We equip humanoid robots and robot arms that handle objects made for people. Two-jaw grippers fail on tools, handles and switches, so we need a bionic, dexterous five-finger right hand.

1. Small adult size: at most 195 mm from the wrist's end face to the longest fingertip with the fingers open, and 95 mm across palm and fingers, thumb apart.
2. Each finger closes and curls on its own. The thumb swings a quarter turn across the palm and bends. A straight finger can press a key.
3. 15 N at any finger's or the thumb's pad; a 50 N grip, which the palm must bear; 1 kg moved on any one pad, also sideways by the thumb.
4. Carries 200 N at rest, laid palm up across the fingers between knuckle and middle joint.
5. Fingers close in 0.75 s unloaded. Grips are made quickly, then held for minutes.
6. A held object stays held when the supply is cut.
7. Mass at most 420 g, wrist included.
8. Fits our arm's cup: 38.15 mm bore, 8.5 mm deep, rim 40 mm across, four radial M3 screws at 45° to the centre plane, 4.4 mm from the hand's end face. The arm's plug needs a central opening of 18.2 x 7.6 mm. Nothing else crosses the wrist.
9. 24 V supply (12 to 28 V), 65 W at most; RS-485 or CAN FD, selected without dismantling the hand. One push button on the back.
10. Dry indoor use. No exposed wires; the thumb's root closed against dust.
11. 1,000 a year. A premium product: strength for its size comes before cost.
12. Maker: a small robotics firm with machining and assembly, and outside suppliers for castings, sheet metal, mouldings, printed parts, gears, heat treatment, grinding, electronics and small drives.

## Design

**What the pads ask of the joints**

1. **The longest finger sets the knuckle torque.** Its first segment is 37 mm and its pad acts 34 mm beyond the middle joint. The tip curls as the knuckle turns, at 1.06 times its rate when open. The effective lever is 37 cos 22° + 34 x 2.06 = 104 mm, so 15 N asks 1.56 N m. I rate the knuckle at 1.7 N m to cover friction and the tip's spring.

2. **The thumb needs two different torques.** Bending: (52 + 11 x 2) mm x 15 N = 1.1 N m. Swinging 1 kg sideways, 77 mm from the swing axis: 0.755 N m, plus about 0.03 for sleeve friction.

**Six motors for eleven joints**

3. **Each digit's end joint follows its base joint.** A motor at every joint would add five units of about 18 g, or 90 g, to a hand limited to 420 g. Motors beyond the wrist with tendons are ruled out, because only the plug may cross it. So there is one motor per finger and two for the thumb.

4. **Finger motors lie along the palm.** The knuckles are 19.4 to 20 mm apart. The 10 mm motors fit side by side, and so do the fingers, which are 16.2 mm wide over their pivot screws.

**Knuckles that hold without current**

5. **A worm drives each knuckle.** Spur gears would need a brake in every finger. A thumb-style screw on a 6.4 mm crank would lose a quarter of its lever over 81° of travel and need about 350 N. The worm has module 0.6, one start and a 6.6 mm pitch diameter; its sector is cut from a 22-tooth wheel. The motor's 0.2 N m x 22 x 0.44 efficiency gives 1.9 N m. The 5.2° lead angle holds by friction.

6. **Steel runs on bronze, with the thrust kept out of the motor's gearing.** At 1.9 N m the thrust is 1.9 / 0.0066 = 288 N. It passes through a thrust bearing rated 720 N static to the motor's threaded nose. The worm is case-hardened 16MnCr5 and the sector is phosphor bronze. The bronze teeth are thickened by 0.1 mm at the expense of the stronger steel thread.

7. **A crossed link curls the tip.** A tendon only pulls; a link also pushes, so a straight finger can press a key. It is 1 mm spring steel and runs beside the 4.3 mm sector in a 5.6 mm slot. A light torsion spring only takes up play.

**A thumb that carries its own bending motor**

8. **A screw bends the thumb.** The fingers' worm would reach 9.9 + 3.9 = 13.8 mm behind the pivot, outside the thumb's back at 12.8 mm. A 3 mm two-start screw lies in line with its motor and pushes a steel yoke. The lever is 6.4 mm at mid travel and 5.6 mm at both ends, so 240 N gives at least 1.3 N m. The 4.6° lead angle holds the pinch.

9. **A coaxial gearmotor swings the thumb.** The unit delivers 0.8 N m. A 16 mm head is good for about 0.6 N m; scaled by the cube of the diameter, 19 mm gives about 1.0. I specify 0.9 N m, which its supplier must confirm. Planetary gears can be driven backward, so a roller lock at the input holds 1.5 N m. A finger pushing 15 N sideways on the thumb asks 15 x 0.077 = 1.15.

**One spine, light skins**

10. **A milled 7075 frame carries everything.** Load-bearing shells would need thicker walls and would let the thumb's bearings go out of line. The frame is a 5 mm plate with a foot, two shelves for the swing shaft and a round bed for the gearhead. The bed leaves only 0.8 mm over the circuit board's recess.

11. **The covers close the palm and pass the grip's load to the frame.** They are PC-ABS, 1.2 mm thick, with ribs under the palm. The pads are silicone. A 0.6 mm silicone bellows closes the thumb's root. Its pleats hold an estimated 80 mm of wall where the full swing asks 72, so it should unfold instead of stretching.

**Power and wires**

12. **Current is shared out.** All six limits add up to 5 A at 15 V, or 75 W, so the controller must hold the total to 65 W. At 12 V the motors' 5 A and the electronics make about 5.2 A, carried by two 3 A contacts per pole. Below 16 V the motor rail follows the supply and the hand slows.

13. **One motor lead crosses joints.** The thumb motor's lead runs as a 39 mm loop between two clips inside the bellows. A seven-wire trunk rises from the wrist board to the main board. A small hatch in the wrist face gives access to the bus selector.

**Making 1,000 a year**

- Frame, housings, finger segments, tips, bracket: milled 7075, anodised where they show. Casting would still leave the bearing bores to machine, in a weaker alloy.
- Wrist flange: 6061, turned, then milled.
- Worms: turned, threaded, case-hardened, polished, journals ground. Sectors: turned, hobbed, milled to outline.
- Hinge pins: hardened 420 stainless, as long as their fork is wide, so the end screws do not squeeze the joint.
- Links: cut from sheet and reamed; five lengths do not justify five dies.
- Covers, button, clips: injection moulded; the palm's two large shells have draft for their pull. Pads, wrist cover and bellows: moulded silicone.
- Bought: gearmotors, bearings, dowels, screws, switch.

**Assembly and service**

1. Press the sleeves in. Build each finger complete on its housing, because neighbours stand too close to pin it on the frame.
2. Fit the main board, then the four finger modules from behind, two screws each. Plug their leads and close the back shell.
3. Build the thumb on its bracket. Slide it between the shelves; fit shaft and cross pin.
4. Lower the swing motor on its mount and screw it down from below. Tighten the shaft's set screw through the mount's groove. Plug in the leads of both thumb motors.
5. Lay the thumb's wires into the clips, then spring the clips onto the motors. Bond on the thumb's cover.
6. Fit the wrist, connect the trunk, pull on the bellows and close the palm cover with six screws.

For service the palm cover comes off first. The swing mount covers one back-shell screw, and the mount's own screws are reached from the wrist, so the wrist and then the swing drive must come out before that shell.

**Check against the brief**

- Size: met; about 174 mm long and 81 mm wide.
- Independent fingers, quarter-turn thumb, key pressing: met; 81° at the knuckles, 90° of swing, links that push.
- 15 N at the pads: met by calculation at the thumb as a short effort, with 1.1 of the 1.3 N m peak. To be tested at the fingers: with friction and spring they ask 1.7 N m, and the drive's 1.9 falls to 1.75 if the worm's friction is 0.12 instead of 0.1. At continuous current a knuckle gives only about 0.77 N m; the locks then hold.
- 50 N grip: the drives meet it; 50 / 4 = 12.5 N a finger asks 1.4 N m with friction, of at least 1.75. The palm cover is to be tested.
- 1 kg on one pad: met for the fingers, 9.81 x 0.104 = 1.0 of 1.7 N m, and for the thumb's bend, 9.81 x 0.074 = 0.73 of 1.3 N m. The thumb's swing is to be tested: with friction and the thumb's own weight the load takes all of the rated 0.8 N m, and only the 0.9 N m peak is left for the bellows and for starting.
- 200 N carried: to be tested. At the far end of the longest segment, 50 N puts 280 N on the worm, within its bearing's rating. The frame is estimated at 190 MPa and 2 mm of bending. Its foot takes about 9 N m on the 17.6 x 6 mm beside its pocket, or 85 MPa, so the plate stays the weaker section.
- Closing in 0.75 s: 81° at 130°/s is 0.62 s; acceleration is to be tested. Missed at a 12 V supply: the motor rail's 11.3 V gives 98°/s, or 0.83 s. Either the rail gets a step-up converter, or the buyer must agree to slower closing there.
- Hold without supply: to be tested, since the worms and the thumb's screw hold only by friction. The other side of this need is that cutting the supply does not free a trapped hand. So the controller must open all five digits while the back button is held, whatever it was last told; that function isn't in the model yet. Release after a stop or a power failure is still missed, because the button is dead while the plug is. Before any hand works near people, a switch on the arm, within the trapped person's reach, must first feed the plug from a reserve that is still to be sized and agreed with the buyer.
- 420 g: missed; about 441 g estimated. The swing motor alone is 55 g. Left solid, the wrist flange and the frame's foot would add 4 g; three pockets in the flange's end face and one under the foot save that. Before release at least 21 g more must come out, first from the frame and the knuckle housings, which weigh 68 g together, with the 200 N load worked out again. If that is not enough, will the buyer accept the rest?
- Arm cup and plug: met; 38 mm spigot for the 38.15 mm bore, 8.5 mm long, four M3 threads at 45° and 4.4 mm from the end face, 18.2 x 7.6 mm opening.
- Button and access to the bus selector: met; one button on the back, and an 8 x 8.4 mm hatch in the end face, reached with the hand off the arm. Supply range, both buses and the 65 W limit: to be tested on the finished circuit boards.
- Dry indoor use and hidden wires: met; all leads run under the covers and the bellows. The finger joints have no seals. Closed thumb root: to be tested at full swing, because the bellows' reserve is an estimate.
- Volume: suited to 1,000 a year. Cost: not costed.

Other trade-offs: there is no overload clutch, so more than about 28 N on the longest open pad can damage its drive, beginning with the worm's radial bearing. This stays open: the buyer must tell us what knocks to expect, and if they exceed that, each finger needs a clutch. The swing sleeves' centres are only 7.6 mm apart, so their play lets the thumb's pad move about 0.4 mm either way. The model still lacks the further 21 g of savings, the button's opening function, the step-up converter unless the buyer accepts slower closing at 12 V, and the release switch on the arm with its reserve.

design.py (build123d, millimetres) builds the pieces and their assembly, and ends with product, the parts list, where each made piece names the folder of its shop programs. Its other words: bodies: what moves as one, the first standing still; joins: how the copies of a body hold; joints: a tree, each at 0 in the pose drawn; after: joints that move first; flexible: thin and springy; stops: copies that meet at the end of a range; loops: pins that close a linkage; couples: gears, screws, belts and cables; followers: pushed along until they touch; springs: their two ends; order: each copy with the way it comes from, and how far; stands: false if it is held, hung or bolted down; mounted: what a wall, door or bench holds; along: threaded on before the wire is fixed; slings: cloth or cord fast to two bodies; bends: pressed aside as the other moves; part_of: the larger machine; carries: the load of its use; yearly: how many are made in a year; spec: the ratings, loads, sizes and flows of such a product; drives: what moves each axis; tools: tool points with their payload; unit: two parts of one bought reducer or screw. Part 1 of 3:

FILE: design.py
"""Five-finger dexterous right hand: six built-in gearmotors, eleven joints."""
import math
from collections import namedtuple
from functools import cache

from build123d import *


CUT, KEEP = Mode.SUBTRACT, Mode.INTERSECT

# Wrist. Heights in the palm count from the top of the collar.
BASE = 13.5
SPIGOT_D, SPIGOT_H, COLLAR_D = 38, 8.5, 40
RADIAL_Z, RADIAL_DEPTH = 4.4, 4
PILOT_D, RING_H, RING_TOP = 33, 2, 1.9
WRIST_SCREWS = [(x, y) for x in (-8.5, 8.5) for y in (-8.5, 8.5)]
WRIST_CBORE_D, WRIST_CBORE_H = 6.2, 2.2
WRIST_DOWEL = (0, -10.5)
WRIST_BOARD_Z, BOARD_T = 8, 1
WRIST_BOARD_SCREWS = [(-11, 0), (11, 0)]
HATCH_Y, HATCH_W, HATCH_L = 9.2, 8, 8.4
SOCKET_W, SOCKET_L = 18.2, 7.6
NAIL_NOTCH, TAIL_ROOM = 2, 3  # depths under the wrist cover's lip and under the trunk socket's pins
# Pockets that lighten the flange's end face, clear of all screws: span in x, span in y, corner radius and depth.
FLANGE_POCKETS = [(-4, 4, -17, -6.3, 2.1, 10), (13.2, 16.8, -4.5, 4.5, 1.6, 6.5), (-16.8, -13.2, -4.5, 4.5, 1.6, 6.5)]

# Palm skin: z, half width, height of the back and of the palm over the seam, their fullness, arch, furrow depth, furrow pitch.
SEAM_Y, WALL, SKIN_DRAFT = -8, 1.2, 1.5
PALM_ROWS = [(1, 21, 12.2, 28.4, 2.6, 2.6, 0, 0, 12), (6, 25, 12.4, 28.4, 3, 2.8, 0, 0, 12), (12, 28, 12.5, 28, 3.6, 3, 0, 0, 13),
             (20, 30.6, 12.5, 27.4, 4.8, 3.3, 0, 0, 14), (32, 32.8, 12.5, 26.4, 7.5, 3.6, 0.3, 0.25, 15.5), (50, 34.8, 12.4, 25, 11, 3.6, 1, 0.8, 17.6),
             (63, 36, 12.1, 23.6, 15, 3.6, 1.6, 1.5, 19), (71, 36.7, 11.9, 20, 19, 4.5, 1.9, 3.1, 19.8), (79, 37.3, 11.7, 14, 22, 6, 2.1, 5.2, 20.2),
             (85, 37.5, 11.2, 12, 22, 6, 2.1, 5.4, 20.5), (92, 37.6, 9.8, 11, 22, 6, 2.1, 5, 20.8)]
DOME_X, DOME_TOP, DOME_R, DOME_PALM, DOME_EDGE = -2.7, 77.7, 85, 15.5, 11  # the cover's top, under the knuckles
WEBS = [(-20, 75.4, -4), (0, 77.8, 0), (20, 73.8, 4)]  # slots between the hoods: x, bottom, lean
WEB_W, HOOD_Z = 5.8, 5
BUTTON_Z, BEZEL_D, KEY_D, BEZEL_Y = 15, 17.4, 9, -20.6
SHELL_SCREWS, SHELL_HEAD_ROOM = [(-22, 17), (22, 17), (0, 60)], 4.6
COVER_SCREWS = [(22.5, 27), (22.5, 47), (0, 68), (-20.8, 69.7), (9, 13.3), (6, 53)]
RIB_T, RIB_DEPTH, CROSS_RIBS, SPINE_X = 0.9, 6, (13.3, 20, 27, 33.5, 40, 47, 53, 60), 3.6
FLOOR_T, FLOOR_DRAFT, FLOOR_EDGE, FLOOR_REACH = 1.2, 0.6, SEAM_Y + 1.5, 1  # the palm cover's floor, and how far it reaches under the frame's foot
RIB_EDGE, RIB_R, CORNER_R = 10.8, WALL / 4, WALL / 2  # how far in a cross rib may reach, the radius of ribs' edges and roots, and that between walls
SHUT_OFF = 3  # lean of the palm cover's open edges, along which its mould shuts steel on steel
SHELL_GATE, COVER_GATE, GATE = (10, -16.6), (18.5, -6), (2, 1)  # where the covers are gated on their wrist faces, and a gate's width and depth
GATE_POCKET_D, GATE_POCKET_H = 3.2, 0.6  # room in the wrist ring for each gate's vestige
SEAM_PEGS = [(1, 13.3), (1, 20), (-1, 64)]  # side and height
BACK_SEAM = [(-36.3, 87), (-36.2, 80), (-35.5, 72), (-33.8, 62), (-30.9, 53), (-27.9, 42), (-26.5, 32), (-25, 22), (-23, 13), (-19.6, 6.4), (-12, 4.2), (-4, 3.7), (4, 3.7), (12, 4), (19, 5), (24.3, 7)]
WINDOW = (30, 57, 31.8, 27.2)  # thumb opening: middle and half span round the palm in degrees, middle and half span in height

# Frame and main board
PLATE_BACK, PLATE_FRONT, PAD_FRONT = -4.2, 0.8, 3
FOOT_W, FOOT_D, FOOT_TOP = 30, 27, 8
FOOT_POCKET, FOOT_POCKET_H = (-5.2, 5.2, -8, 1.5, 2.1), 3  # under the foot, between its screws: span in x, span in y and corner radius; depth
BOARD_Y, BOARD_W, BOARD_Z0, BOARD_Z1 = PLATE_BACK, 38, 9.5, 56  # its face lies 2.3 under the finger motors
BOARD_RELIEF, BOARD_PAD_R = 0.6, 2.2  # the recess under and round the board, and the pads at its corners
BOARD_SCREWS = [(x, z) for x in (-16, 16) for z in (13, 53)]
SWITCH_H, SWITCH_BODY_H, SWITCH_TRAVEL = 5, 3.5, 0.25
KEY_GAP, KEY_RIM, KEY_SPRING_D, KEY_WIRE = 0.4, 2.4, 5, 0.3  # the gap over the switch outlasts the 0.3 by which shell, key and board stray
KEY_SPRING_L = BOARD_Y - BOARD_T - SWITCH_BODY_H - BEZEL_Y - KEY_RIM
TRUNK_SOCKET = (14.4, 42.5)
MOTOR_SOCKETS = {"Index": (-15.4, 22, 90), "Middle": (-6, 22, 180), "Ring": (6, 22, 180), "Little": (15.4, 22, -90), "Swing": (0, 46, 0), "Thumb": (0, 39.4, 0)}
RAIL_VOLTS, PEAK_AMPS = 15, {"Finger": 1, "Thumb": 0.75, "Swing": 0.25}
TRUNK = [*[("+24V", 22, "red", 2.6)] * 2, *[("GND", 22, "black", 2.6)] * 2, ("BUS_A", 28, "white", 0.06), ("BUS_B", 28, "green", 0.06), ("SELECT", 28, "yellow", 0.01)]

# Fingers. A finger's own X is its pin, Z its length and Y its palm side.
Finger = namedtuple("Finger", "x y z fan roll length tip flex")
FINGERS = {"Index": Finger(-29.4, -0.4, 81, -6.5, -4, 32, 40, 9), "Middle": Finger(-10, -2.6, 85, -2, -1.5, 37, 43, 8),
           "Ring": Finger(10, -2.6, 84, 2, 1.5, 35, 43, 21), "Little": Finger(29.4, -0.4, 79, 6, 4, 29, 36, 48)}
OPEN, FINGER_TRAVEL, TIP_SET = 5, 81, 22  # lean of an open finger, its travel, and the tip's lean on it
KNUCKLE_HALF, FORK_HALF, EAR_R = 7.2, 6.3, 3.5
TONGUE_HALF, HEEL_R, PAD_START, CORE_HALF = 4.3, 9.9, 9.5, 2.5
PAD_HEEL_R, WHORLS, WHORL_W, WHORL_DEPTH = 3, (1.4, 2.6, 3.8), 0.5, 0.25  # the blend of a pad's seam, and half the widths of its grip grooves
NAIL_Z, NAIL_ARC_R, NAIL_D, NAIL_DEPTH = 7.5, 30, 1, 0.25  # the crescent across the back of the thumb's tip
PIN_D, SLEEVE_D, DOWEL_D, SIDE_PLAY, PIN_PLAY = 3, 4, 2, 0.1, 0.03
PRESS, LEAD_IN = 0.01, 0.3  # interference of bearing seats, and the chamfer of bores
DOWEL_SLIP = 2.05  # holes and grooves in which an oversize dowel runs
FLANGE_D, FLANGE_T = 4.8, 0.4  # a sleeve is pressed in up to its flange
FLANGE_SEAT_D, FLANGE_SUNK = FLANGE_D + 0.5, FLANGE_T - SIDE_PLAY / 2
HOUSING_HALF, NOSE_R, MOUTH_Z = 5.3, 14.8, -14.3
TAIL_BACK, TAIL_FACE, TAIL_END, TAIL_SCREWS = -4.7, -0.9, -23.5, (-15, -20.5)
MODULE, TEETH, PRESSURE_ANGLE, BACKLASH = 0.6, 22, 25, 0.03
THINNING = 0.1  # the steel thread is so much thinner than half a pitch, and the bronze tooth so much thicker
SECTOR_X0, SECTOR_X1, SECTOR_FLAT, SECTOR_STEP = -2.7, 1.6, 3.3, 2.6  # the sector fills the housing's slot beside the link
WORM_D, WORM_HALF, WORM_CHAMFER = 6.6, 2.9, 0.4
SECTOR_R = MODULE * TEETH / 2
SECTOR_RIM, THROAT_R, WORM_Y = SECTOR_R + 1.5 * MODULE, WORM_D / 2 - MODULE, -SECTOR_R - WORM_D / 2
THRUST_Z, THRUST_H, SHIM_T, BEARING_W, TOP_SLEEVE_Z = -8, 3.5, 0.2, 3, 3.1
END_FLOAT = 0.02  # of the worm; its shim is picked to leave this
LOWER_BEARING_Z = THRUST_Z - SHIM_T - BEARING_W
KEY_HALF, KEY_Z, KEY_TOP, LUG_ROOT = 1.75, 3.2, 5.2, 12.4  # the lug that keys into the sector
LUG_HEEL, LUG_HEEL_R, LUG_FLANK_R = -6, 2.5, 1.3  # its back slopes out to a heel; its root is rounded there, and on the flank away from the link
LUG_FLOOR_END = -7.2  # the floor beside the heel is milled from the palm side, as far back as the housing's lands reach
HOME, STOP_LAND = OPEN - 0.5, (-4, -10)  # the lean at which the floor round that lug meets the lands on the housing's nose, and their span in the finger's Y
ANCHOR, CRANK = (5.4, -29), (4.8, 61)  # link pins: radius and angle from Z with the finger open
LINK_X, LINK_T, LINK_W, EYE_D = 1.7, 1, 2.2, 3.7
SLOT_X0, SLOT_X1 = SECTOR_X0 - SIDE_PLAY, LINK_X + LINK_T + SIDE_PLAY
SLOT_FLOOR, SLOT_END, SLOT_RAMP, SLOT_R = -7.1, -8.8, 3.9, 1.6  # of the housing's slot
TIP_SLOT_END, CRANK_EYE_R = 8.7, 1.7
Coil = namedtuple("Coil", "wire r pitch turns")
FINGER_COIL, THUMB_COIL = Coil(0.5, 3.15, 0.54, 6), Coil(0.4, 1.9, 0.43, 5)
FINGER_PRELOAD, THUMB_PRELOAD = 35, 72  # degrees; the springs only take up the links' play: a finger's gives 3 N mm open, and 11 N mm at 930 MPa in a fist
COIL_SEAT, SPRING_SEAT = (coil.r + coil.wire / 2 for coil in (FINGER_COIL, THUMB_COIL))
ARBOR_D, ARBOR_L, ARBOR_NECK_D, ARBOR_NECK_L = 5.2, 2 * SLOT_X1 - 0.3, 4.2, 1.3
POCKET_HALF, POCKET_Z, LEDGE = 4.7, 15.4, 12
MOTOR_D, SPIGOT_L = 10, LOWER_BEARING_Z - MOUTH_Z  # a motor's spigot carries the worm's bearings
FINGER_STAGES = [(MOTOR_D, 14), (MOTOR_D, 24), (9, 2)]  # diameter and length of gearhead, motor and encoder
LEAD = math.pi * MODULE
HELIX = math.degrees(math.atan(MODULE / WORM_D))

# Thumb, with axes like a finger's
SWING_X, SWING_Y, THUMB_Z, SWING_ARM = -15, 7, 26, 14
SPREAD, SWING_TRAVEL = 12, 90
THUMB_OPEN, THUMB_RISE, THUMB_TRAVEL = 8, 19, 59
THUMB_L, THUMB_HALF, THUMB_INSIDE, THUMB_TONGUE = 52, 8.2, 6.55, 5.1
THUMB_BACK = [(-4.5, -12.8), (20, -12.8), (33, -12.2), (43, -10.4), (56.5, -9.6)]
CUFF_Z, CUFF_TOP, CUFF_GRIP, CUFF_BLEND, BOOT_WALL, BOOT_LIP = 33, 5.9, 0.25, 2.4, 0.6, 2
SHELF_R, LOWER_SHELF_R, LOWER_SHELF, UPPER_SHELF = 7, 5.5, (6.6, 9), (14.2, 17.1)
GEARHEAD_D, GEARHEAD_L, GEARHEAD_GAP = 19, 25, 0.3  # the swing's four-stage planetary head, and the room round it
GEARHEAD_SHOULDER_R = 2.5  # its motor flange is rounded where the thumb's lead passes
BED_R, BED_Z0, BED_Z1, BED_CORNER_R = GEARHEAD_D / 2 + GEARHEAD_GAP, 18, 50, 2.1  # its bed in the frame, long enough to lift it off the shaft
MOUNT_R, MOUNT_T, MOUNT_PAD_T, MOUNT_SPIGOT, SWING_PILOT = GEARHEAD_D / 2, 2.5, 4, (11.5, 1), (9.5, 1)  # the swing motor's mount; spigot and pilot: diameter and length
SPIGOT_LEAD_IN = 0.2  # on that spigot and on its seat
MOUNT_ARM, MOUNT_SCREWS = (13.8, 4.8), [(11.6, -1.9), (11.6, 2.4)]  # the far corner of its arm, and its screws, from the swing axis
MOUNT_NOTCH = (-4.3, -3.6)  # the corner of its notch for a shell screw's head
FACE_CIRCLE_R, FACE_ANGLES, FACE_HEAD_D = 7.5, range(0, 360, 60), 3.1  # the six tapped holes in the swing gearhead's face, and the heads of the screws in four of them
SWING_FACE = UPPER_SHELF[1] + MOUNT_T
HUB_Z0, HUB_Z1, SHAFT_D, SHAFT_HEAD_D = 9.1, 14.1, 5, 7  # the shaft's head is its upper journal
LOWER_BUSH, UPPER_BUSH, BUSH_FLANGE = (7, 2.5), (8, 2.5), (9.2, 0.6)  # diameter and length
LOWER_BUSH_Z, UPPER_BUSH_TOP = HUB_Z0 - SIDE_PLAY / 2 - LOWER_BUSH[1], HUB_Z1 + SIDE_PLAY / 2 + UPPER_BUSH[1]
OVERRUN, STOP_ARM, STOP_R = 2, 6.7, 1.5  # degrees from the ends of the thumb's ranges to its stops, and the hub's stop lugs
FORK_BACK, FORK_FLOOR, FORK_WEB_TOP = BED_R + SIDE_PLAY - SWING_ARM, -2.4, 2.4  # the web of the bracket's fork, from the thumb's pivot: its back passes the gearhead
SCREW_Y, SCREW_TILT, SCREW_LEAD, BULKHEAD = -6, 3.3, 0.7, (11.4, 13)
MOTOR_PILOT_D, MOTOR_SCREWS = 4, [(-3.75, 0), (3.75, 0)]
YOKE_R, YOKE_HALF = 6.4, 3.3
BOSS_X, BOSS_D, BRACKET_PIN_L = 6.1, 4.4, 4  # bosses grip the yoke's pins over 2.7; the thumb's walls, 0.45 outside them, keep the pins in
SHOE_L, SHOE_W, SHOE_T, SKID_T, SKID_X, SLIDE_PLAY = 4, 3.4, 1.3, 2.5, (6.3, 8), 0.04
THUMB_ANCHOR, THUMB_CRANK, THUMB_LINK_T, THUMB_LINK_W = (4.8, 117), (4.8, -130), 1.2, 2.8
SWING_MOTOR_D = 12
SWING_STAGES = [(GEARHEAD_D, GEARHEAD_L), (SWING_MOTOR_D, 3), (SWING_MOTOR_D, 17), (8, 2)]  # gearhead, roller lock, motor and encoder
THUMB_STAGES = [(MOTOR_D, 9.5), (MOTOR_D, 20), (MOTOR_D, 2)]  # gearhead, motor and encoder
MOTOR_L, SWING_MOTOR_L, THUMB_MOTOR_L = (sum(length for _, length in stages) for stages in (FINGER_STAGES, SWING_STAGES, THUMB_STAGES))
# Creases of the boot, in the thumb's axes: back, top, palm side and bottom of each, and its fullness.
BOOT_CREASES = [((19.5, -1, 3.5), (0, 17.5, 12.5), (-16, 0), (0, -21, -7), 2.5), ((16, -3, 6.5), (0, 10.5, 14.5), (-14.8, -3), (0, -17.8, 0), 2.7),
                ((13.4, -4, 11), (0, 8.2, 17.5), (-13.2, -4), (0, -16, 6.5), 3), ((11.4, -4.4, 17.2), (0, 6.4, 21), (-11.4, -4.4), (0, -15.2, 14.5), 3.3),
                ((10.3, -4.2, 24), (0, 6.3, 26), (-10.3, -4.2), (0, -14.5, 22.5), 3.6)]
# How deep each crease is pleated at the back, on top, on the palm side and below: the pleats open as the thumb swings and bends.
PLEATS = [(6, 5.2, 1.5, 2.8), (4.6, 3.4, 1.5, 2.2), (2.7, 1.2, 1, 1.4), (1, 0.3, 0.6, 0.6), (0.3, 0.3, 0.3, 0.4)]
FOLD_RISE, PLEAT_R = 1.1, 0.5


def motor_nets(name):
    n = name.upper()
    return [f"{n}_M1", f"{n}_M2", "+3V3", "GND", f"{n}_A", f"{n}_B"]


def sin(a):
    return math.sin(math.radians(a))


def cos(a):
    return math.cos(math.radians(a))


def polar(r, a):
    """(y, z) at an angle from Z toward the palm side."""
    return r * sin(a), r * cos(a)


def root(f, lo, hi):
    for _ in range(50):
        mid = (lo + hi) / 2
        lo, hi = (mid, hi) if (f(mid) > 0) == (f(lo) > 0) else (lo, mid)
    return lo


def blend(rows, s):
    """The row at s, on smooth curves through the rows that never overshoot them."""
    rates = [[(v - u) / (b[0] - a[0]) for u, v in zip(a, b)] for a, b in zip(rows, rows[1:])]
    slopes = [rates[0], *([2 * p * q / (p + q) if p * q > 0 else 0 for p, q in zip(a, b)] for a, b in zip(rates, rates[1:])), rates[-1]]
    k = sum(s > r[0] for r in rows[1:-1])
    h = rows[k + 1][0] - rows[k][0]
    t = (s - rows[k][0]) / h
    return [(1 + 2 * t) * (1 - t) ** 2 * a + t * (1 - t) ** 2 * h * p + t * t * (3 - 2 * t) * b + t * t * (t - 1) * h * q
            for a, b, p, q in zip(rows[k], rows[k + 1], slopes[k], slopes[k + 1])][1:]


def spaced(a, b, count):
    return [a + (b - a) * k / (count - 1) for k in range(count)]


def four_bar(length, anchor, crank, start, angle):
    """A crossed link's length, its lean, and how far it has curled the tip when the first segment has turned from start to angle."""
    def span(a, curl):
        return [p + c - f for p, c, f in zip(polar(length, a), polar(crank[0], a + curl + crank[1]), polar(*anchor))]
    link = round(math.hypot(*span(start, 0)), 2)
    curl = root(lambda q: math.hypot(*span(angle, q)) - link, angle - start - 10, angle - start + 25)
    return link, math.degrees(math.atan2(*span(angle, curl))), curl


LINKAGE = {n: four_bar(f.length, ANCHOR, CRANK, OPEN, f.flex) for n, f in FINGERS.items()}
THUMB_LINK, THUMB_LINK_LEAN, THUMB_CURL = four_bar(THUMB_L, THUMB_ANCHOR, THUMB_CRANK, THUMB_OPEN, THUMB_RISE)
TIP_PIN = polar(CRANK[0], CRANK[1] - TIP_SET)
THUMB_TIP_PIN = polar(THUMB_CRANK[0], THUMB_CRANK[1] + THUMB_CURL)
THUMB_MID = THUMB_OPEN + THUMB_TRAVEL / 2
YOKE_PIN = polar(YOKE_R, THUMB_MID + SCREW_TILT - 90)
FACE_HOLES = [(FACE_CIRCLE_R * cos(a), FACE_CIRCLE_R * sin(a)) for a in FACE_ANGLES]
FACE_SCREWS = [(FACE_CIRCLE_R * cos(a - SPREAD), FACE_CIRCLE_R * sin(a - SPREAD)) for a in FACE_ANGLES[:4]]
SHOE_Y, YOKE_Z = -SCREW_Y - YOKE_R * cos(THUMB_MID - THUMB_RISE), YOKE_R * sin(THUMB_MID - THUMB_RISE)


# Sketch planes and sketches
def level(z=0):
    return Plane.XY.offset(z)


def side(x=0):
    """Sketch in (y, z); extrudes toward +X."""
    return Plane.YZ.offset(x)


def front(y=0):
    """Sketch in (x, z); extrudes toward -Y."""
    return Plane.XZ.offset(-y)


def outline(plane, *corners):
    """A polygon; a third number rounds that corner."""
    if sum(a[0] * b[1] - a[1] * b[0] for a, b in zip(corners, corners[1:] + corners[:1])) < 0:
        corners = corners[::-1]
    with BuildSketch(plane) as sketch:
        Polygon(*[c[:2] for c in corners], align=None)
        for u, v, r in (c for c in corners if len(c) == 3):
            fillet(sketch.vertices().sort_by_distance((u, v, 0))[0], r)
    return sketch.sketch


def block(plane, u0, u1, v0, v1, r=0):
    return outline(plane, *[(u, v, r) if r else (u, v) for u, v in ((u0, v0), (u1, v0), (u1, v1), (u0, v1))])


def discs(plane, d, *centres):
    with BuildSketch(plane) as sketch:
        with Locations(*centres or [(0, 0)]):
            Circle(d / 2)
    return sketch.sketch


def lead_in(plane, d, inward, at=(0, 0), width=LEAD_IN):
    """Chamfers the mouth of a bore in the part that is being built."""
    extrude(discs(plane, d + 2 * width, at), inward * width, taper=45, mode=CUT)


def sleeve_seats(half, sunk=0):
    """Two seats in line, with a counterbore where the sleeves' flanges are sunk."""
    extrude(discs(side(), SLEEVE_D), half + 2, both=True, mode=CUT)
    for way in (1, -1):
        if sunk:
            extrude(discs(side(way * half), FLANGE_SEAT_D), -way * sunk, mode=CUT)
        lead_in(side(way * (half - sunk)), SLEEVE_D, -way)


def hexagon(plane, flats):
    with BuildSketch(plane) as sketch:
        RegularPolygon(flats / 2, 6, major_radius=False)
    return sketch.sketch


def contour(plane, *runs):
    """A face bounded by smooth runs of points, joined by straight lines; a run of one point is a corner."""
    runs = [[Vector(*p) for p in run] for run in runs]
    edges = []
    for run, following in zip(runs, runs[1:] + runs[:1]):
        if len(run) > 1:
            edges.append(Edge.make_spline(run, parameters=list(range(len(run)))))
        if (following[0] - run[-1]).length > 1e-6:
            edges.append(Edge.make_line(run[-1], following[0]))
    return plane * Face(Wire(edges))


def fullness(a, n):
    """A point of the unit superellipse: n = 2 is round, 4 nearly square."""
    r = (abs(cos(a)) ** n + abs(sin(a)) ** n) ** (-1 / n)
    return r * cos(a), r * sin(a)


def arch(half, foot, crown, n):
    """Half a superellipse, counterclockwise."""
    way = math.copysign(half, crown - foot)
    return [(way * u, foot + (crown - foot) * v) for u, v in (fullness(a, n) for a in spaced(0, 180, 17))]


# Palm skin
def skin_point(t, z, depth=0):
    """A point of the palm's skin. t runs round it from the seam on the thumb side: minus over the back, plus over the palm."""
    def at(t, z):
        half, back, palm, back_n, palm_n, bow, furrow, pitch = blend(PALM_ROWS, z)
        x = -half * cos(t)
        if t < 0:
            dip = furrow * cos(180 * x / pitch) ** 4 if abs(x) < 1.5 * pitch else 0
            rise = -(back - bow * (x / 30) ** 2 - dip) * math.sqrt(1 - abs(cos(t)) ** back_n)
        else:
            rise = palm * math.sqrt(1 - abs(cos(t)) ** palm_n)
        return Vector(x + cos(t) * abs(rise) * sin(SKIN_DRAFT), SEAM_Y + rise, z)
    if not depth:
        return at(t, z)
    u = math.copysign(min(max(abs(t), 0.2), 179.8), t)
    inward = (at(u + 0.1, z) - at(u - 0.1, z)).cross(at(u, z + 0.1) - at(u, z - 0.1)).normalized()
    return at(t, z) + Vector(inward.X, inward.Y, 0) * (depth / (1 - inward.Z ** 2))


@cache
def palm_half(way, depth=0):
    """The back (-1) or the palm (1) as a solid, so far under the skin; an inner one reaches past the seam and the ends."""
    past, count = abs(depth) / 2, 61 if way < 0 else 25
    with BuildPart() as body:
        sections = []
        for z in spaced(RING_H - past, (91 if way < 0 else 82) + past, 26):
            run = [skin_point(way * t, z, depth) for t in spaced(1e-9, 180, count)]
            run = [(run[0].X, SEAM_Y), *[(p.X, p.Y) for p in run[1:-1]], (run[-1].X, SEAM_Y)]
            sections.append(contour(level(z), run, *([[(run[k][0], SEAM_Y - way * 2 * past)] for k in (-1, 0)] if depth else [])))
        loft(sections)
    return body.part


@cache
def dome(depth=0):
    """What lies under the cover's arched top."""
    top, palm = DOME_TOP - depth, DOME_PALM - depth
    with BuildPart() as body:
        revolve(outline(side(DOME_X), (-16, DOME_TOP - DOME_R), (-16, top + 0.2), (palm - 3, top - 0.6, DOME_EDGE - depth), (palm + 10, top - 22), (palm + 10, DOME_TOP - DOME_R)),
                Axis((DOME_X, 0, DOME_TOP - DOME_R), (0, 1, 0)))
    return body.part.rotate(Axis((DOME_X, 0, DOME_TOP - DOME_R), (0, 1, 0)), 180)


def window_point(a, margin=0, depth=0):
    """A point on the rim of the thumb opening: 0 at the back, 90 on top, 180 on the palm."""
    t, t_half, z, z_half = WINDOW
    u, v = fullness(a, 4)
    return skin_point(t - (t_half + 2 * margin) * u, z + (z_half + margin) * v, depth)


def knuckle(name):
    f = FINGERS[name]
    return Pos(f.x, f.y, f.z) * Rot(0, f.fan, 0) * Rot(0, 0, f.roll)


@cache
def shell_trims():
    """What is cut from the back shell's rim: the hoods' ends, the slots between them, and the scoop for the boot."""
    trims = []
    for name in FINGERS:
        with BuildPart() as end:
            extrude(outline(side(-10), (-21.9, HOOD_Z + 0.6), (-14.3, HOOD_Z + 0.1, 4), (-9.3, 2.3, 4), (-7.1, -1.5), (-4.9, -6), (3, -6), (3, 22), (-21.9, 22)), 20)
        trims.append(knuckle(name) * end.part)
    for x, z, lean in WEBS:
        with BuildPart() as slot:
            extrude(outline(front(0), (-WEB_W / 2, 0, 2.8), (WEB_W / 2, 0, 2.8), (WEB_W / 2 + 0.6, 22), (-WEB_W / 2 - 0.6, 22)), 24)
        trims.append(Pos(x, 0, z) * Rot(0, lean, 0) * slot.part)
    rim = [window_point(a) for a in spaced(-67.5, 67.5, 13)]
    with BuildPart() as scoop:
        extrude(contour(side(-45), [(p.Y, p.Z) for p in rim], [(2, rim[-1].Z)], [(2, rim[0].Z)]), 27, dir=(1, 0, 0))
    return [*trims, scoop.part]


def back_seam():
    """The seam that runs from the index hood past the boot and round the wrist."""
    # The band outside it would undercut the palm cover's mould, so it is moulded with the back shell
    spots = [(-math.degrees(math.acos(-x / blend(PALM_ROWS, z)[0])), z) for x, z in BACK_SEAM]
    spots = [blend([(k, *spot) for k, spot in enumerate(spots)], s) for s in spaced(0, len(spots) - 1, 43)]
    floor, over = ([skin_point(t, z, depth) for t, z in spots] for depth in (0.25, -0.15))
    aside = [(floor[min(k + 1, len(spots) - 1)] - floor[max(k - 1, 0)]).cross(over[k] - floor[k]).normalized() * 0.5 for k in range(len(spots))]
    rails = [floor, *[[p + v * way for p, v in zip(over, aside)] for way in (1, -1)]]
    edges = [Edge.make_spline(rail, parameters=list(range(len(rail)))) for rail in rails]
    return sewn([*[Face.make_surface_from_curves(edges[k - 1], edges[k]) for k in range(3)], *[Face(Wire.make_polygon([rail[k] for rail in rails])) for k in (0, -1)]])


def gate_tab(z):
    """The tab inside the back shell's wrist end that takes its gate, clear of the painted skin."""
    x, edge = SHELL_GATE[0], SHELL_GATE[1] + GATE[1] / 2
    return outline(level(z), (x - 2, edge, 0.5), (x + 2, edge, 0.5), (x + 3, edge - 5), (x - 3, edge - 5))


def make_back_shell():
    with BuildPart() as bosses:
        extrude(gate_tab(RING_H), WALL)
        for at in SHELL_SCREWS:
            extrude(discs(front(PLATE_BACK), 4.2, at), 18, taper=-0.6)
        extrude(discs(front(BEZEL_Y + 1.7), BEZEL_D + 3, (0, BUTTON_Z)), 3, taper=-3)
        add(palm_half(-1, WALL / 2), mode=KEEP)
    with BuildPart() as shell:
        add(palm_half(-1))
        add(palm_half(-1, WALL), mode=CUT)
        for trim in shell_trims():
            add(trim, mode=CUT)
        add(back_seam(), mode=CUT)
        add(bosses.part)
        for at in SHELL_SCREWS:
            extrude(discs(front(PLATE_BACK), 1.8, at), 12.6, taper=0.5, mode=CUT)
        extrude(discs(front(BEZEL_Y + 4), BEZEL_D + 0.25, (0, BUTTON_Z)), 6, mode=CUT)
    return shell.part


@cache
def cover_notches():
    """Where the knuckle housings and their sectors pass the palm cover's top."""
    notches = []
    for name in FINGERS:
        x, y, z = (knuckle(name) * Pos(0, 0, -8)).position
        lean, mouth, neck = 8 * sin(FINGERS[name].roll), 5.6 + 12 * sin(SHUT_OFF), 3.3 + 3.4 * sin(SHUT_OFF)
        with BuildPart() as notch:
            extrude(outline(level(-3.5), (min(lean - 5.9, -mouth), -12), (max(lean + 5.9, mouth), -12), (5.6, 0, 0.3), (neck, 0, 0.3), (3.3, 3.4, 0.3), (-3.3, 3.4, 0.3), (-neck, 0, 0.3), (-5.6, 0, 0.3)), 13)
            split(bisect_by=Plane((0, 0, 8.5), z_dir=(0, *polar(1, SHUT_OFF))), keep=Keep.BOTTOM)
        notches.append(Pos(x, y, z) * Rot(0, FINGERS[name].fan, 0) * notch.part)
    return notches


@cache
def cover_window():
    rim = [window_point(a) for a in spaced(90, 270, 17)]
    with BuildPart() as opening:
        extrude(contour(front(-12), [(p.X, p.Z) for p in rim], [(-45, rim[-1].Z - 0.2)], [(-45, rim[0].Z + 0.2)]), 40, dir=(0, 1, 0))
    return opening.part


def rib(x0, x1, z0, z1, edge):
    """A rib inside the palm cover, drafted from its free edge up into the skin."""
    return extrude(block(front(edge), x0, x1, z0, z1), edge - 22, taper=-0.5, mode=Mode.PRIVATE)


def cover_ribs():
    """The palm cover's screw bosses, its spine and its cross ribs, blended into each other. A rib that meets an outer boss ends there."""
    t, ends = RIB_T / 2, {z: x for x, z in COVER_SCREWS[:2]}
    ribs = [rib(SPINE_X - t, SPINE_X + t, CROSS_RIBS[0] - 2, CROSS_RIBS[-1] + 2, RIB_EDGE - 1),
            *[rib(SPINE_X - 0.3, ends.get(z, 32), z - t, z + t, max(skin_point(90, z, WALL).Y - RIB_DEPTH, RIB_EDGE)) for z in CROSS_RIBS]]
    members = [*[extrude(discs(front(PLATE_FRONT), 6.4, at), PLATE_FRONT - 22, taper=-1, mode=Mode.PRIVATE) for at in COVER_SCREWS],
               *[r.fillet(RIB_R, r.edges() - r.edges().group_by(Axis.Y)[-1]) for r in ribs]]
    with BuildPart() as lattice:
        add(members)
        fillet([e for e in new_edges(*members, combined=lattice.part) if e.center().Y < 21], CORNER_R)
    return lattice.part


def ribbed_face(builder):
    """The face on which ribs and bosses stand."""
    return max(builder.faces(), key=lambda face: len(face.inner_wires()))


def floor_opening(z):
    """Where the frame's foot passes the palm cover's floor."""
    x, y = FOOT_W / 2 - FLOOR_REACH + SIDE_PLAY, FOOT_D / 2 - FLOOR_REACH + SIDE_PLAY
    mouth = x + (y - SEAM_Y) * sin(SHUT_OFF)
    return outline(level(z), (-mouth, SEAM_Y), (mouth, SEAM_Y), (x, y, 3), (-x, y, 3))


def under_floor(rise=0):
    """All that lies under the palm cover's drafted foot, or so much higher."""
    return extrude(outline(side(), (SEAM_Y, 0), (SEAM_Y, RING_H + rise), (SEAM_Y + 40, RING_H + rise + 40 * sin(FLOOR_DRAFT)), (SEAM_Y + 40, 0)), 30, both=True, mode=Mode.PRIVATE)


def make_palm_cover():
    t, ribs = RIB_T / 2, cover_ribs()
    with BuildPart() as floor:  # its edge lies between the wrist flange and the frame's foot
        add(under_floor(FLOOR_T))
        split(bisect_by=front(FLOOR_EDGE), keep=Keep.BOTTOM)
        extrude(floor_opening(0), 5, mode=CUT)
    with BuildPart() as room:
        add(palm_half(1, WALL))
        add(dome(WALL), mode=KEEP)
        add(floor.part, mode=CUT)
        fillet(room.edges().sort_by_distance(skin_point(90, RING_H + FLOOR_T, WALL))[0], CORNER_R)
        add(ribs, mode=CUT)
        fillet(ribbed_face(room).inner_wires().edges(), RIB_R)
    with BuildPart() as crown:
        add(dome())
        for name, way in (("Index", -1), ("Little", 1)):  # cheeks that rise to the outer fingers' ears
            extrude(knuckle(name) * outline(side(5 * way), (-8.9, -13), (-8.9, -4), (-0.7, -4.2, 1.5), (-0.5, -13)), 5 * way)
    with BuildPart() as lugs:
        for way, z in SEAM_PEGS:  # ribs that reach past the seam and line the back shell up
            wall = blend(PALM_ROWS, z - t)[0] - WALL - 0.2
            top = skin_point(162, z, WALL / 2)
            corners = [(wall - 1.05, SEAM_Y - 2), (wall - 0.45, SEAM_Y - 2), (wall - 0.05, SEAM_Y - 1.2), (wall, SEAM_Y + 0.3), (wall + 0.8, SEAM_Y + 0.3), (top.X, top.Y), (wall - 1.4, top.Y + 0.5)]
            add(extrude(outline(level(z), *[(way * x, y) for x, y in corners]), RIB_T, both=True, mode=Mode.PRIVATE) & rib(-40, 40, z - t, z + t, SEAM_Y - 3))
        for x, z, lean in WEBS:  # tongues that close the gaps between the fingers
            slope = math.degrees(math.asin((0.96 * x - DOME_X) / DOME_R))
            place = Pos(DOME_X, 0, DOME_TOP - DOME_R) * Rot(0, slope, 0) * Pos(0, 0, DOME_R - WALL / 2 - 0.05)
            loft([place * block(front(SEAM_Y), -3, 3, -0.52, 0.52), place * block(front(SEAM_Y - 5), -2.9, 2.9, -0.46, 0.46)])
    with BuildPart() as cover:
        add(palm_half(1))
        add(crown.part, mode=KEEP)
        add(room.part, mode=CUT)
        fillet(ribbed_face(cover).outer_wire().edges().filter_by_position(Axis.Z, CROSS_RIBS[-1], DOME_TOP), CORNER_R)
        for at in COVER_SCREWS:
            extrude(discs(front(PLATE_FRONT + WALL), 4.3, at), -22, taper=-1, mode=CUT)
        extrude(discs(front(PLATE_FRONT), 2.3, *COVER_SCREWS), -2, mode=CUT)
        add([*cover_notches(), cover_window(), under_floor()], mode=CUT)
        add(lugs.part)
    return cover.part


def make_wrist_ring():
    with BuildPart() as ring:
        sections = []
        for z, inset in ((0, 1), (RING_H / 2, 0.4), (RING_TOP, 0)):
            halves = [[skin_point(t, RING_H) for t in spaced(*span, 25)] for span in ((-1e-9, -180), (180, 1e-9))]
            sections.append(contour(level(z), *[[(p.X * (1 - inset / 21), p.Y * (1 - inset / 120)) for p in half] for half in halves]))
        loft(sections)
        extrude(discs(level(), PILOT_D + 0.25), RING_H, mode=CUT)
        extrude(discs(level(RING_TOP), GATE_POCKET_D, SHELL_GATE, COVER_GATE), -GATE_POCKET_H, taper=5, mode=CUT)
        extrude(discs(level(RING_TOP), 2, *[(way * (FOOT_W / 2 + 1.1), SEAM_Y) for way in (1, -1)]), 2, taper=2)  # pegs that key it to the frame's foot
    return ring.part


def make_button_bezel():
    """Z points into the hand."""
    r, bore = BEZEL_D / 2, KEY_D / 2 + 0.12
    with BuildPart() as bezel:
        revolve(outline(front(), (bore, 0, 0.2), (r, 0, 0.4), (r, 1.7), (r + 1.1, 1.7), (r + 1.1, 2.7), (r - 1.2, 2.7), (r - 1.3, 1.3), (bore, 1.3)), Axis.Z)
    return bezel.part


def make_button_key():
    reach = BOARD_Y - BOARD_T - SWITCH_H - KEY_GAP - BEZEL_Y
    with BuildPart() as key:
        revolve(outline(front(), (0, 0), (KEY_D / 2, 0, 0.3), (KEY_D / 2, 1.3), (5.6, 1.3), (5.6, KEY_RIM), (2.05, KEY_RIM), (1.9, KEY_RIM + 0.8),
                        (1.15, KEY_RIM + 0.8, 0.5), (1, reach), (0, reach)), Axis.Z)
    return key.part


def make_button_spring():
    with BuildPart() as spring:
        extrude(discs(level(), KEY_SPRING_D), KEY_SPRING_L)
        Hole(KEY_SPRING_D / 2 - KEY_WIRE)
    return spring.part


# Thumb boot
ROUND = spaced(0, 360, 33)[:-1]


def cuff_ring(z, gap, blended=0):
    """The thumb's outline at the cuff, so much larger; over the thumb's cover it sweeps so far forward."""
    back = blend(THUMB_BACK, z)[0]
    foot, middle = back + 6.3, (back + CUFF_TOP) / 2
    def outside(x, y):
        rise = (y - SPRING_SEAT) / (CUFF_TOP + gap - SPRING_SEAT) if y > SPRING_SEAT else max(foot - y, 0) / (foot - back + gap)
        return abs(x / (THUMB_HALF + gap)) ** 2.8 + rise ** 2.8 - 1
    radii = [root(lambda r: outside(r * cos(a), middle + r * sin(a)), 1, 20) for a in ROUND]
    spots = [(r * cos(a), middle + r * sin(a)) for r, a in zip(radii, ROUND)]
    return [Vector(x, y, z + blended * (1 + math.tanh((y - SPRING_SEAT) / 1.5)) / 2) for x, y in spots]


def in_pleat(k, p):
    """The point of a pleat's middle surface over p, and its normal, in the thumb's axes. It is straight along X, the pull of the mould's halves."""
    back, top, _, bottom = [q[1:] for q in BOOT_CREASES[k][:4]]
    before, z, after = (blend([bottom, back, top], p.Y + step)[0] for step in (-0.1, 0, 0.1))
    return Vector(p.X, p.Y, z), Vector(0, before - after, 0.2).normalized()


@cache
def boot_rings():
    """The boot's outside and inside in the thumb's axes, from the lip under the covers to the cuff, as bands of rings."""
    edge = lambda a, margin, depth: (THUMB.inverse() * Pos(window_point(a, margin, depth))).position
    rim = lambda margin, depth: [edge(a, margin, depth) for a in ROUND]
    creases = [rim(-0.6, -0.9)]
    for k, (*ends, n) in enumerate(BOOT_CREASES):
        back, top, palm, bottom = map(Vector, ends)
        creases.append([in_pleat(k, (back + top + palm + bottom) / 4 + (back - palm) * (fullness(a, n)[0] / 2) + (top - bottom) * (fullness(a, n)[1] / 2)
                                 + (back + palm - top - bottom) * (cos(2 * a) / 4))[0] for a in ROUND])
    creases.append(cuff_ring(CUFF_Z - 2.5, 0.9))
    count, last = len(ROUND), len(creases) - 1
    tangents = [[ring[(i + 1) % count] - ring[i - 1] for i in range(count)] for ring in creases]
    normals = [[t.cross(creases[min(k + 1, last)][i] - creases[max(k - 1, 0)][i]).normalized() for i, t in enumerate(ring)] for k, ring in enumerate(tangents)]

    def depth(k, a):
        back, top, palm, bottom = PLEATS[k - 1]
        return (back if cos(a) > 0 else palm) * cos(a) ** 2 + (top if sin(a) > 0 else bottom) * sin(a) ** 2

    def profile(i, wall, start, end):
        """One line along the boot, so far under its skin, as runs of points: a crest, and a pleat's flank, root and flank, in turn."""
        pleats, runs = [], []
        for k in range(1, last):
            p, n, deep, r = creases[k][i], normals[k][i], depth(k, ROUND[i]), PLEAT_R + wall
            along = in_pleat(k - 1, p)[1]
            out = tangents[k][i].cross(along).normalized()
            near, far = (((BOOT_WALL - wall - 0.06 * deep - aside * along.dot(n)) / out.dot(n), aside) for aside in (-r, r))
            spots = [(*in_pleat(k - 1, p + out * rise), aside) for rise, aside in (near, *[(-deep - r * sin(b), -r * cos(b)) for b in spaced(0, 180, 5)], far)]
            pleats.append([q + normal * aside for q, normal, aside in spots])
        for k, (before, after) in enumerate(zip([[start], *pleats], [*pleats, [end]])):
            p, q, n = creases[k][i], creases[k + 1][i], (normals[k][i] + normals[k + 1][i]).normalized()
            rise = FOLD_RISE * min((q - p).length / 5, 1) * (1 - 0.7 * max(sin(ROUND[i]), 0) ** 2 * (k > 3)) * (0.5 if k in (0, last - 1) else 1)
            a, b = before[-1], after[0]
            bulge = n * ((p + q - a - b).dot(n) / 2 + max(rise, 0.7) - wall)
            runs.append([a, *[a + (b - a) * s + bulge * h for s, h in ((0.2, 0.75), (0.5, 1), (0.8, 0.75))], b])
            runs += [after[:2], after[1:-1], after[-2:]] if len(after) > 1 else []
        return runs

    def folds(wall, start, end):
        return [[list(ring) for ring in zip(*band)] for band in zip(*[profile(i, wall, start[i], end[i]) for i in range(count)])]
    lip = lambda depth: [edge(a, BOOT_LIP - max(-sin(a), 0) ** 2, depth) for a in ROUND]
    groove = [rim(-1.9, WALL + 0.9), lip(WALL + 0.7), lip(WALL), rim(-0.8, WALL), rim(-0.3, 0), rim(0.8, 0), rim(0.7, -0.5), creases[0]]
    cuff = [creases[-1], cuff_ring(CUFF_Z, 0.45, CUFF_BLEND), cuff_ring(CUFF_Z, -CUFF_GRIP, CUFF_BLEND)]
    mouth, neck = rim(-1.7, -0.2), cuff_ring(CUFF_Z - 2.5, -CUFF_GRIP)
    outside = [*zip(groove, groove[1:]), *folds(0, creases[0], creases[-1]), *zip(cuff, cuff[1:])]
    inside = [(groove[0], mouth), *folds(BOOT_WALL, mouth, neck), (neck, cuff[-1])]
    return outside, inside


def hoop(ring):
    return Wire([Edge.make_spline(ring, periodic=True, parameters=list(range(len(ring) + 1)))])


def bands(groups):
    return [face for rings in groups for face in Shell.make_loft([hoop(r) for r in rings]).faces()]


def sewn(faces):
    solid = Solid(Shell(faces))
    return solid if solid.volume > 0 else Solid(solid.wrapped.Reversed())


def make_thumb_boot():
    outside, inside = boot_rings()
    with BuildPart() as boot:
        add(sewn(bands(outside + inside)))
    return boot.part


# Wrist
def wrist_board_outline(z, gap):
    x, y, tab, end = 13.9 + gap, 4.5 + gap, 5.5 + gap, 13.6 + gap
    return outline(level(z), (-x, -y, 1.8 + gap), (x, -y, 1.8 + gap), (x, y, 1.8 + gap), (tab, y, 1), (tab, end, 1.8 + gap), (-tab, end, 1.8 + gap), (-tab, y, 1), (-x, y, 1.8 + gap))

def make_wrist_flange():
    top, spigot, collar, pilot = BASE + RING_H, SPIGOT_D / 2, COLLAR_D / 2, PILOT_D / 2
    with BuildPart() as flange:
        revolve(outline(front(), (0, 0), (spigot - 0.5, 0), (spigot, 0.5), (spigot, SPIGOT_H), (collar - 0.3, SPIGOT_H), (collar, SPIGOT_H + 0.3), (collar, BASE - 0.3),
                        (collar - 0.3, BASE), (pilot, BASE), (pilot, top - 0.3), (pilot - 0.3, top), (0, top)), Axis.Z)
        extrude(discs(level(), 3.4, *WRIST_SCREWS), top, mode=CUT)
        extrude(discs(level(), WRIST_CBORE_D, *WRIST_SCREWS), WRIST_CBORE_H, mode=CUT)
        for a in (45, 135, 225, 315):
            seat = Plane((spigot * cos(a), spigot * sin(a), RADIAL_Z), z_dir=(-cos(a), -sin(a), 0))
            extrude(discs(seat, 3), RADIAL_DEPTH, mode=CUT)
            extrude(discs(seat, 2.5), 6.5, mode=CUT)
        extrude(wrist_board_outline(WRIST_BOARD_Z, 0.3), top, mode=CUT)
        extrude(block(level(), -SOCKET_W / 2, SOCKET_W / 2, -SOCKET_L / 2, SOCKET_L / 2, 1.6), top, mode=CUT)
        extrude(block(level(WRIST_BOARD_Z), -5, 5, 1, HATCH_Y + 1, 1.6), -TAIL_ROOM, mode=CUT)
        extrude(block(level(), -2.2, 2.2, HATCH_Y, HATCH_Y + HATCH_L / 2 + 3.4, 1.6), NAIL_NOTCH, mode=CUT)
        extrude(block(level(), -HATCH_W / 2, HATCH_W / 2, HATCH_Y - HATCH_L / 2, HATCH_Y + HATCH_L / 2, 1.6), top, mode=CUT)
        extrude(block(level(), -HATCH_W / 2 - 0.8, HATCH_W / 2 + 0.8, 1, HATCH_Y + HATCH_L / 2 + 1, 1.6), 1, mode=CUT)
        extrude(discs(level(WRIST_BOARD_Z), 2, *WRIST_BOARD_SCREWS), -4.8, mode=CUT)
        extrude(discs(level(WRIST_BOARD_Z), 1.6, *WRIST_BOARD_SCREWS), -5.8, mode=CUT)
        extrude(discs(level(top), DOWEL_SLIP, WRIST_DOWEL), -3.5, mode=CUT)
        extrude(discs(level(top), DOWEL_SLIP - 0.15, WRIST_DOWEL), -4.2, mode=CUT)
        for *span, r, depth in FLANGE_POCKETS:
            extrude(block(level(), *span, r), depth, mode=CUT)
    return flange.part


def make_wrist_cover():
    w, l = HATCH_W / 2, HATCH_L / 2
    with BuildPart() as cover:
        extrude(block(level(), -w - 0.7, w + 0.7, -l - 1.2, l + 0.9, 1.6), 1)
        extrude(block(level(1), -w - 0.2, w + 0.2, -l - 0.2, l + 0.2, 1.8), 2)  # soft plug, 0.2 tight all round
        chamfer(cover.edges().group_by(Axis.Z)[-1], 0.5)
        extrude(block(level(1), -w + 1.3, w - 1.3, -l + 1.3, l - 1.3, 0.5), 2, mode=CUT)
        extrude(outline(level(), (-2.8, 2.6, 0.3), (2.8, 2.6, 0.3), (0, -2.8, 0.3)), 0.3, mode=CUT)  # grip recess
    return cover.part


def make_wrist_board():
    with BuildPart() as board:
        extrude(wrist_board_outline(0, 0), BOARD_T)
        extrude(discs(level(), 2.2, *WRIST_BOARD_SCREWS), BOARD_T, mode=CUT)
    return board.part


def make_main_board():
    with BuildPart() as board:
        extrude(block(level(), -BOARD_W / 2, BOARD_W / 2, BOARD_Z0, BOARD_Z1, 2), BOARD_T)
        extrude(discs(level(), 2.2, *BOARD_SCREWS), BOARD_T, mode=CUT)
    return board.part


def tail_screw(name, z):
    """Where the head of a housing's screw lies in the frame; Z points out of the palm."""
    return knuckle(name) * Pos(0, TAIL_FACE + 4.3, z) * Rot(-90, 0, 0)


def board_recess():
    """The main board's outline, less a pad at each of its screws."""
    (_, low), (x, high) = BOARD_SCREWS[0], BOARD_SCREWS[-1]
    wall, pad, low, high = BOARD_W / 2 + BOARD_RELIEF, x - BOARD_PAD_R, low + BOARD_PAD_R, high - BOARD_PAD_R
    half = [(pad, BOARD_Z0 - BOARD_RELIEF, 1.3), (pad, low, BOARD_PAD_R), (wall, low, 1.3), (wall, high, 1.3), (pad, high, BOARD_PAD_R), (pad, BOARD_Z1 + BOARD_RELIEF, 1.3)]
    return outline(front(PLATE_BACK), *half, *[(-u, v, r) for u, v, r in half[::-1]])


def make_palm_frame(seats=True):
    swing, arm_end, (shelf, seat) = (SWING_X, SWING_Y), SWING_X + MOUNT_ARM[0], UPPER_SHELF
    with BuildPart() as frame:
        extrude(outline(front(PLATE_FRONT), (-FOOT_W / 2, LOWER_SHELF[0]), (SWING_X - 5.5, LOWER_SHELF[0]), (-25.3, 14, 4), (-26, 38, 10), (-31.3, 56, 4), (-32.5, 69, 2), (-20, 73, 10), (0, 74, 10),
                        (20, 71, 10), (32.5, 66.5, 2), (32, 54, 10), (28.5, 26, 10), (25.3, 14, 4), (FOOT_W / 2, LOWER_SHELF[0], 3.2), (FOOT_W / 2, RING_H)), PLATE_FRONT - PLATE_BACK)
        for x0, x1, z0, z1 in ((-30.8, -23.5, 57, 69), (23.5, 31.5, 55, 66.8)):
            extrude(block(front(PLATE_FRONT), x0, x1, z0, z1, 2), PLATE_FRONT - PAD_FRONT)
        extrude(outline(front(PLATE_FRONT), (arm_end, 16.5, 3.2), (17.5, 16.5, 3.2), (17.5, 49.5, 3.2), (-5.2, 49.5, 3.2), (-5.2, 36, 3.2), (arm_end, 32, 3.2)), PLATE_FRONT - PLATE_BACK, mode=CUT)
        extrude(block(level(RING_H), -FOOT_W / 2, FOOT_W / 2, -FOOT_D / 2, FOOT_D / 2, 4), LOWER_SHELF[1] - RING_H)
        extrude(block(level(FOOT_TOP), -FOOT_W, FOOT_W, -FOOT_D, PLATE_BACK), 3, mode=CUT)
        with BuildSketch(level(RING_H)):  # rebate for the palm cover's floor
            Rectangle(FOOT_W + 1, FOOT_D + 1)
            RectangleRounded(FOOT_W - 2 * FLOOR_REACH, FOOT_D - 2 * FLOOR_REACH, 3, mode=CUT)
        extrude(amount=FLOOR_T + 0.6, mode=CUT)
        extrude(block(level(RING_H), -5.7, 5.7, 3, FOOT_D, 2), LOWER_SHELF[1], mode=CUT)
        for (z0, z1), r in ((LOWER_SHELF, LOWER_SHELF_R), (UPPER_SHELF, SHELF_R)):
            extrude(block(level(z0), SWING_X - r, SWING_X + r, PLATE_FRONT, SWING_Y), z1 - z0)
            extrude(discs(level(z0), 2 * r, swing), z1 - z0)
        extrude(block(level(shelf), SWING_X, arm_end, PLATE_FRONT, SWING_Y + MOUNT_ARM[1]), seat - shelf)
        extrude(block(front(PLATE_FRONT), SWING_X - BED_R, SWING_X - LOWER_SHELF_R, shelf, seat), -2 * SHELF_R, mode=CUT)  # the way of a shell screw past the shelf
        extrude(discs(front(PLATE_FRONT), SHELL_HEAD_ROOM, SHELL_SCREWS[0]), -2 * SHELF_R, mode=CUT)
        extrude(Pos(*swing) * discs(level(shelf), 2.2, *MOUNT_SCREWS), seat - shelf, mode=CUT)
        revolve(Pos(*swing) * outline(front(), (0, BED_Z0), (BED_R, BED_Z0, BED_CORNER_R), (BED_R, BED_Z1, BED_CORNER_R), (0, BED_Z1)), Axis((*swing, 0), (0, 0, 1)), mode=CUT)
        extrude(discs(level(LOWER_BUSH_Z), LOWER_BUSH[0], swing), LOWER_BUSH[1], mode=CUT)
        extrude(discs(level(LOWER_BUSH_Z), LOWER_BUSH[0] - 0.6, swing), RING_H - LOWER_BUSH_Z, mode=CUT)
        lead_in(level(LOWER_SHELF[1]), LOWER_BUSH[0], -1, swing)
        extrude(discs(level(HUB_Z1), UPPER_BUSH[0], swing), UPPER_BUSH[1], mode=CUT)
        extrude(discs(level(seat), MOUNT_SPIGOT[0], swing), UPPER_BUSH_TOP - BUSH_FLANGE[1] - seat, mode=CUT)
        lead_in(level(UPPER_BUSH_TOP - BUSH_FLANGE[1]), UPPER_BUSH[0], -1, swing)
        lead_in(level(seat), MOUNT_SPIGOT[0], -1, swing, SPIGOT_LEAD_IN)
        extrude(board_recess(), -BOARD_RELIEF, mode=CUT)
        extrude(discs(front(PLATE_FRONT), 2, *BOARD_SCREWS, *COVER_SCREWS), 7, mode=CUT)
        extrude(discs(front(PLATE_FRONT), 2.4, *SHELL_SCREWS), 7, mode=CUT)
        extrude(discs(level(RING_H), 3, *WRIST_SCREWS), 8, mode=CUT)
        extrude(discs(level(RING_H), DOWEL_D, WRIST_DOWEL), FOOT_TOP - RING_H, mode=CUT)
        extrude(block(level(RING_H), *FOOT_POCKET), FOOT_POCKET_H, mode=CUT)
        for name in FINGERS if seats else ():
            extrude(knuckle(name) * block(front(TAIL_FACE), -HOUSING_HALF - 0.03, HOUSING_HALF + 0.03, TAIL_END - 1.6, 0, 1.6), 3.7, mode=CUT)
            for z in TAIL_SCREWS:
                place = tail_screw(name, z)
                revolve(place * outline(front(), (0, 1), (3.24, 1), (1.1, -1.14), (1.1, -5), (0, -5)), Axis.Z.located(place), mode=CUT)
    return frame.part


# Fingers
CORE_END, BORE_END, TOP_SEAT_END = MOUTH_Z + 3.5, WORM_HALF, TOP_SLEEVE_Z + 2.6


def make_knuckle_housing():
    h, ceiling, seat = HOUSING_HALF, TOP_SLEEVE_Z + FLANGE_T, SLEEVE_D / 2
    land = [(y * cos(HOME) + LUG_ROOT * sin(HOME), LUG_ROOT * cos(HOME) - y * sin(HOME)) for y in STOP_LAND]  # the open finger finds its zero here, clear of the shell's hood
    with BuildPart() as housing:
        revolve(outline(level(), (-h, 0), (-h, NOSE_R, 4.5), (h, NOSE_R, 4.5), (h, 0)), Axis.X)
        split(bisect_by=level(-2))
        extrude(discs(level(-2), 2 * h, (0, WORM_Y)), MOUTH_Z + 2)
        extrude(block(level(-2), -h, h, WORM_Y, 4), TAIL_END + 2)
        extrude(outline(side(), (-16, MOUTH_Z), (TAIL_BACK, MOUTH_Z), (TAIL_BACK, TAIL_END), (TAIL_FACE, TAIL_END), (TAIL_FACE, -7, 3), (3.3, -1.5, 3), (3.3, 1.5, 3),
                        (-0.2, 7), *land, (-16, 15)), 6, both=True, mode=KEEP)
        bore = Plane((0, WORM_Y, 0), x_dir=(1, 0, 0), z_dir=(0, -1, 0))
        revolve(outline(bore, (0, MOUTH_Z), (4.5, MOUTH_Z), (4.5, MOUTH_Z + 2.7), (4.25, MOUTH_Z + 2.7), (4.25, CORE_END), (4, CORE_END), (4, BORE_END), (3.9, BORE_END),
                        (3.9, ceiling), (seat + 0.15, ceiling), (seat, ceiling + 0.15), (seat, TOP_SEAT_END), (seat - 0.1, TOP_SEAT_END), (seat - 0.1, TOP_SEAT_END + 0.6), (0, TOP_SEAT_END + 0.6)),
                Axis((0, WORM_Y, 0), (0, 0, 1)), mode=CUT)
        ends = ((5, SLOT_END), (SLOT_FLOOR + SLOT_RAMP, SLOT_END), (SLOT_FLOOR, SLOT_END + SLOT_RAMP))
        loft([block(front(y), SLOT_X0, SLOT_X1, z, 18, SLOT_R) for y, z in ends], ruled=True, mode=CUT)
        sleeve_seats(h, FLANGE_SUNK)
        extrude(discs(side(), DOWEL_D, polar(*ANCHOR)), 6, mode=CUT)
        extrude(discs(front(TAIL_FACE), 2, *[(0, z) for z in TAIL_SCREWS]), TAIL_FACE - TAIL_BACK, mode=CUT)
    return housing.part


# Gripping thrusts the worm down, 260 N rated and 290 N peak: through the thrust bearing, the shim and the radial bearing's outer ring onto the motor's spigot.
# The journal slides in the radial bearing, which takes 115 N across (C0 180 N). Opening thrusts it up against the bronze sleeve's flange, at 31 MPa.
JOURNAL_D, NECK_D, TOP_JOURNAL_D = 2.995, 4.6, PIN_D - PIN_PLAY
WORM_FOOT, WORM_SHOULDER, WORM_TOP = THRUST_Z + THRUST_H, TOP_SLEEVE_Z - END_FLOAT, TOP_SLEEVE_Z + 2.5
WORM_PROFILE = [(0, LOWER_BEARING_Z), (JOURNAL_D / 2 - 0.2, LOWER_BEARING_Z), (JOURNAL_D / 2, LOWER_BEARING_Z + 0.2), (JOURNAL_D / 2, WORM_FOOT), (NECK_D / 2, WORM_FOOT), (NECK_D / 2, -WORM_HALF),
                (WORM_D / 2 + MODULE, -WORM_HALF), (WORM_D / 2 + MODULE, WORM_HALF - WORM_CHAMFER), (WORM_D / 2 + MODULE - WORM_CHAMFER, WORM_HALF), (NECK_D / 2, WORM_HALF),
                (NECK_D / 2, WORM_SHOULDER), (TOP_JOURNAL_D / 2, WORM_SHOULDER), (TOP_JOURNAL_D / 2, WORM_TOP - 0.2), (TOP_JOURNAL_D / 2 - 0.2, WORM_TOP), (0, WORM_TOP)]
WORM_SLOT = (1.2, 2.8)
FLANK = math.tan(math.radians(PRESSURE_ANGLE))


def make_worm():
    gap = lambda r: LEAD / 4 + THINNING / 2 + (r - WORM_D / 2) * FLANK
    r0, r1 = WORM_D / 2 - 1.25 * MODULE, WORM_D / 2 + MODULE + 0.1
    with BuildPart() as turn:
        with BuildLine() as path:
            Helix(LEAD, LEAD, WORM_D / 2)
        sweep(outline(front(), (r0, -gap(r0)), (r1, -gap(r1)), (r1, gap(r1)), (r0, gap(r0))), path.line, is_frenet=True)
    with BuildPart() as worm:
        revolve(outline(side(), *WORM_PROFILE), Axis.Z)
        for k in range(-3, 3):
            add(Pos(0, 0, k * LEAD) * turn.part, mode=CUT)
        extrude(block(level(LOWER_BEARING_Z), -3, 3, -WORM_SLOT[0] / 2, WORM_SLOT[0] / 2), WORM_SLOT[1], mode=CUT)
    return worm.part


def tooth_gap(s):
    """The gap that the worm's thread rolls out of the wheel, s from the wheel's middle plane."""
    def flank(u, way):
        thread = lambda u: LEAD * math.atan2(s, u) / (2 * math.pi) + way * (LEAD / 4 + (BACKLASH - THINNING) / 2 - (math.hypot(s, u) - WORM_D / 2) * FLANK)
        x = -WORM_Y - u
        y = (x - SECTOR_R) * 0.002 / (thread(u + 0.001) - thread(u - 0.001))
        return Vector(x, y).rotate(Axis.Z, math.degrees((thread(u) - y) / SECTOR_R))
    reach = lambda r: math.sqrt(r * r - s * s)
    rim, foot, runs = SECTOR_RIM + 0.15 - 0.3 / (1 + s * s), -WORM_Y - reach(WORM_D / 2 + 1.25 * MODULE), []
    for way in (-1, 1):
        outer = root(lambda u: flank(u, way).length - rim, 1.5, WORM_D / 2)
        points = [flank(u, way) for u in spaced(reach(WORM_D / 2 + MODULE), outer, 5)]
        run = [[tuple(points[0].normalized() * foot)], [tuple(p) for p in points]]
        runs += run if way < 0 else [part[::-1] for part in run[::-1]]
    roof = [tuple(0.6 * (a + b) for a, b in zip(runs[1][-1], runs[2][0]))]
    return contour(level(s), *runs[:2], roof, *runs[2:])
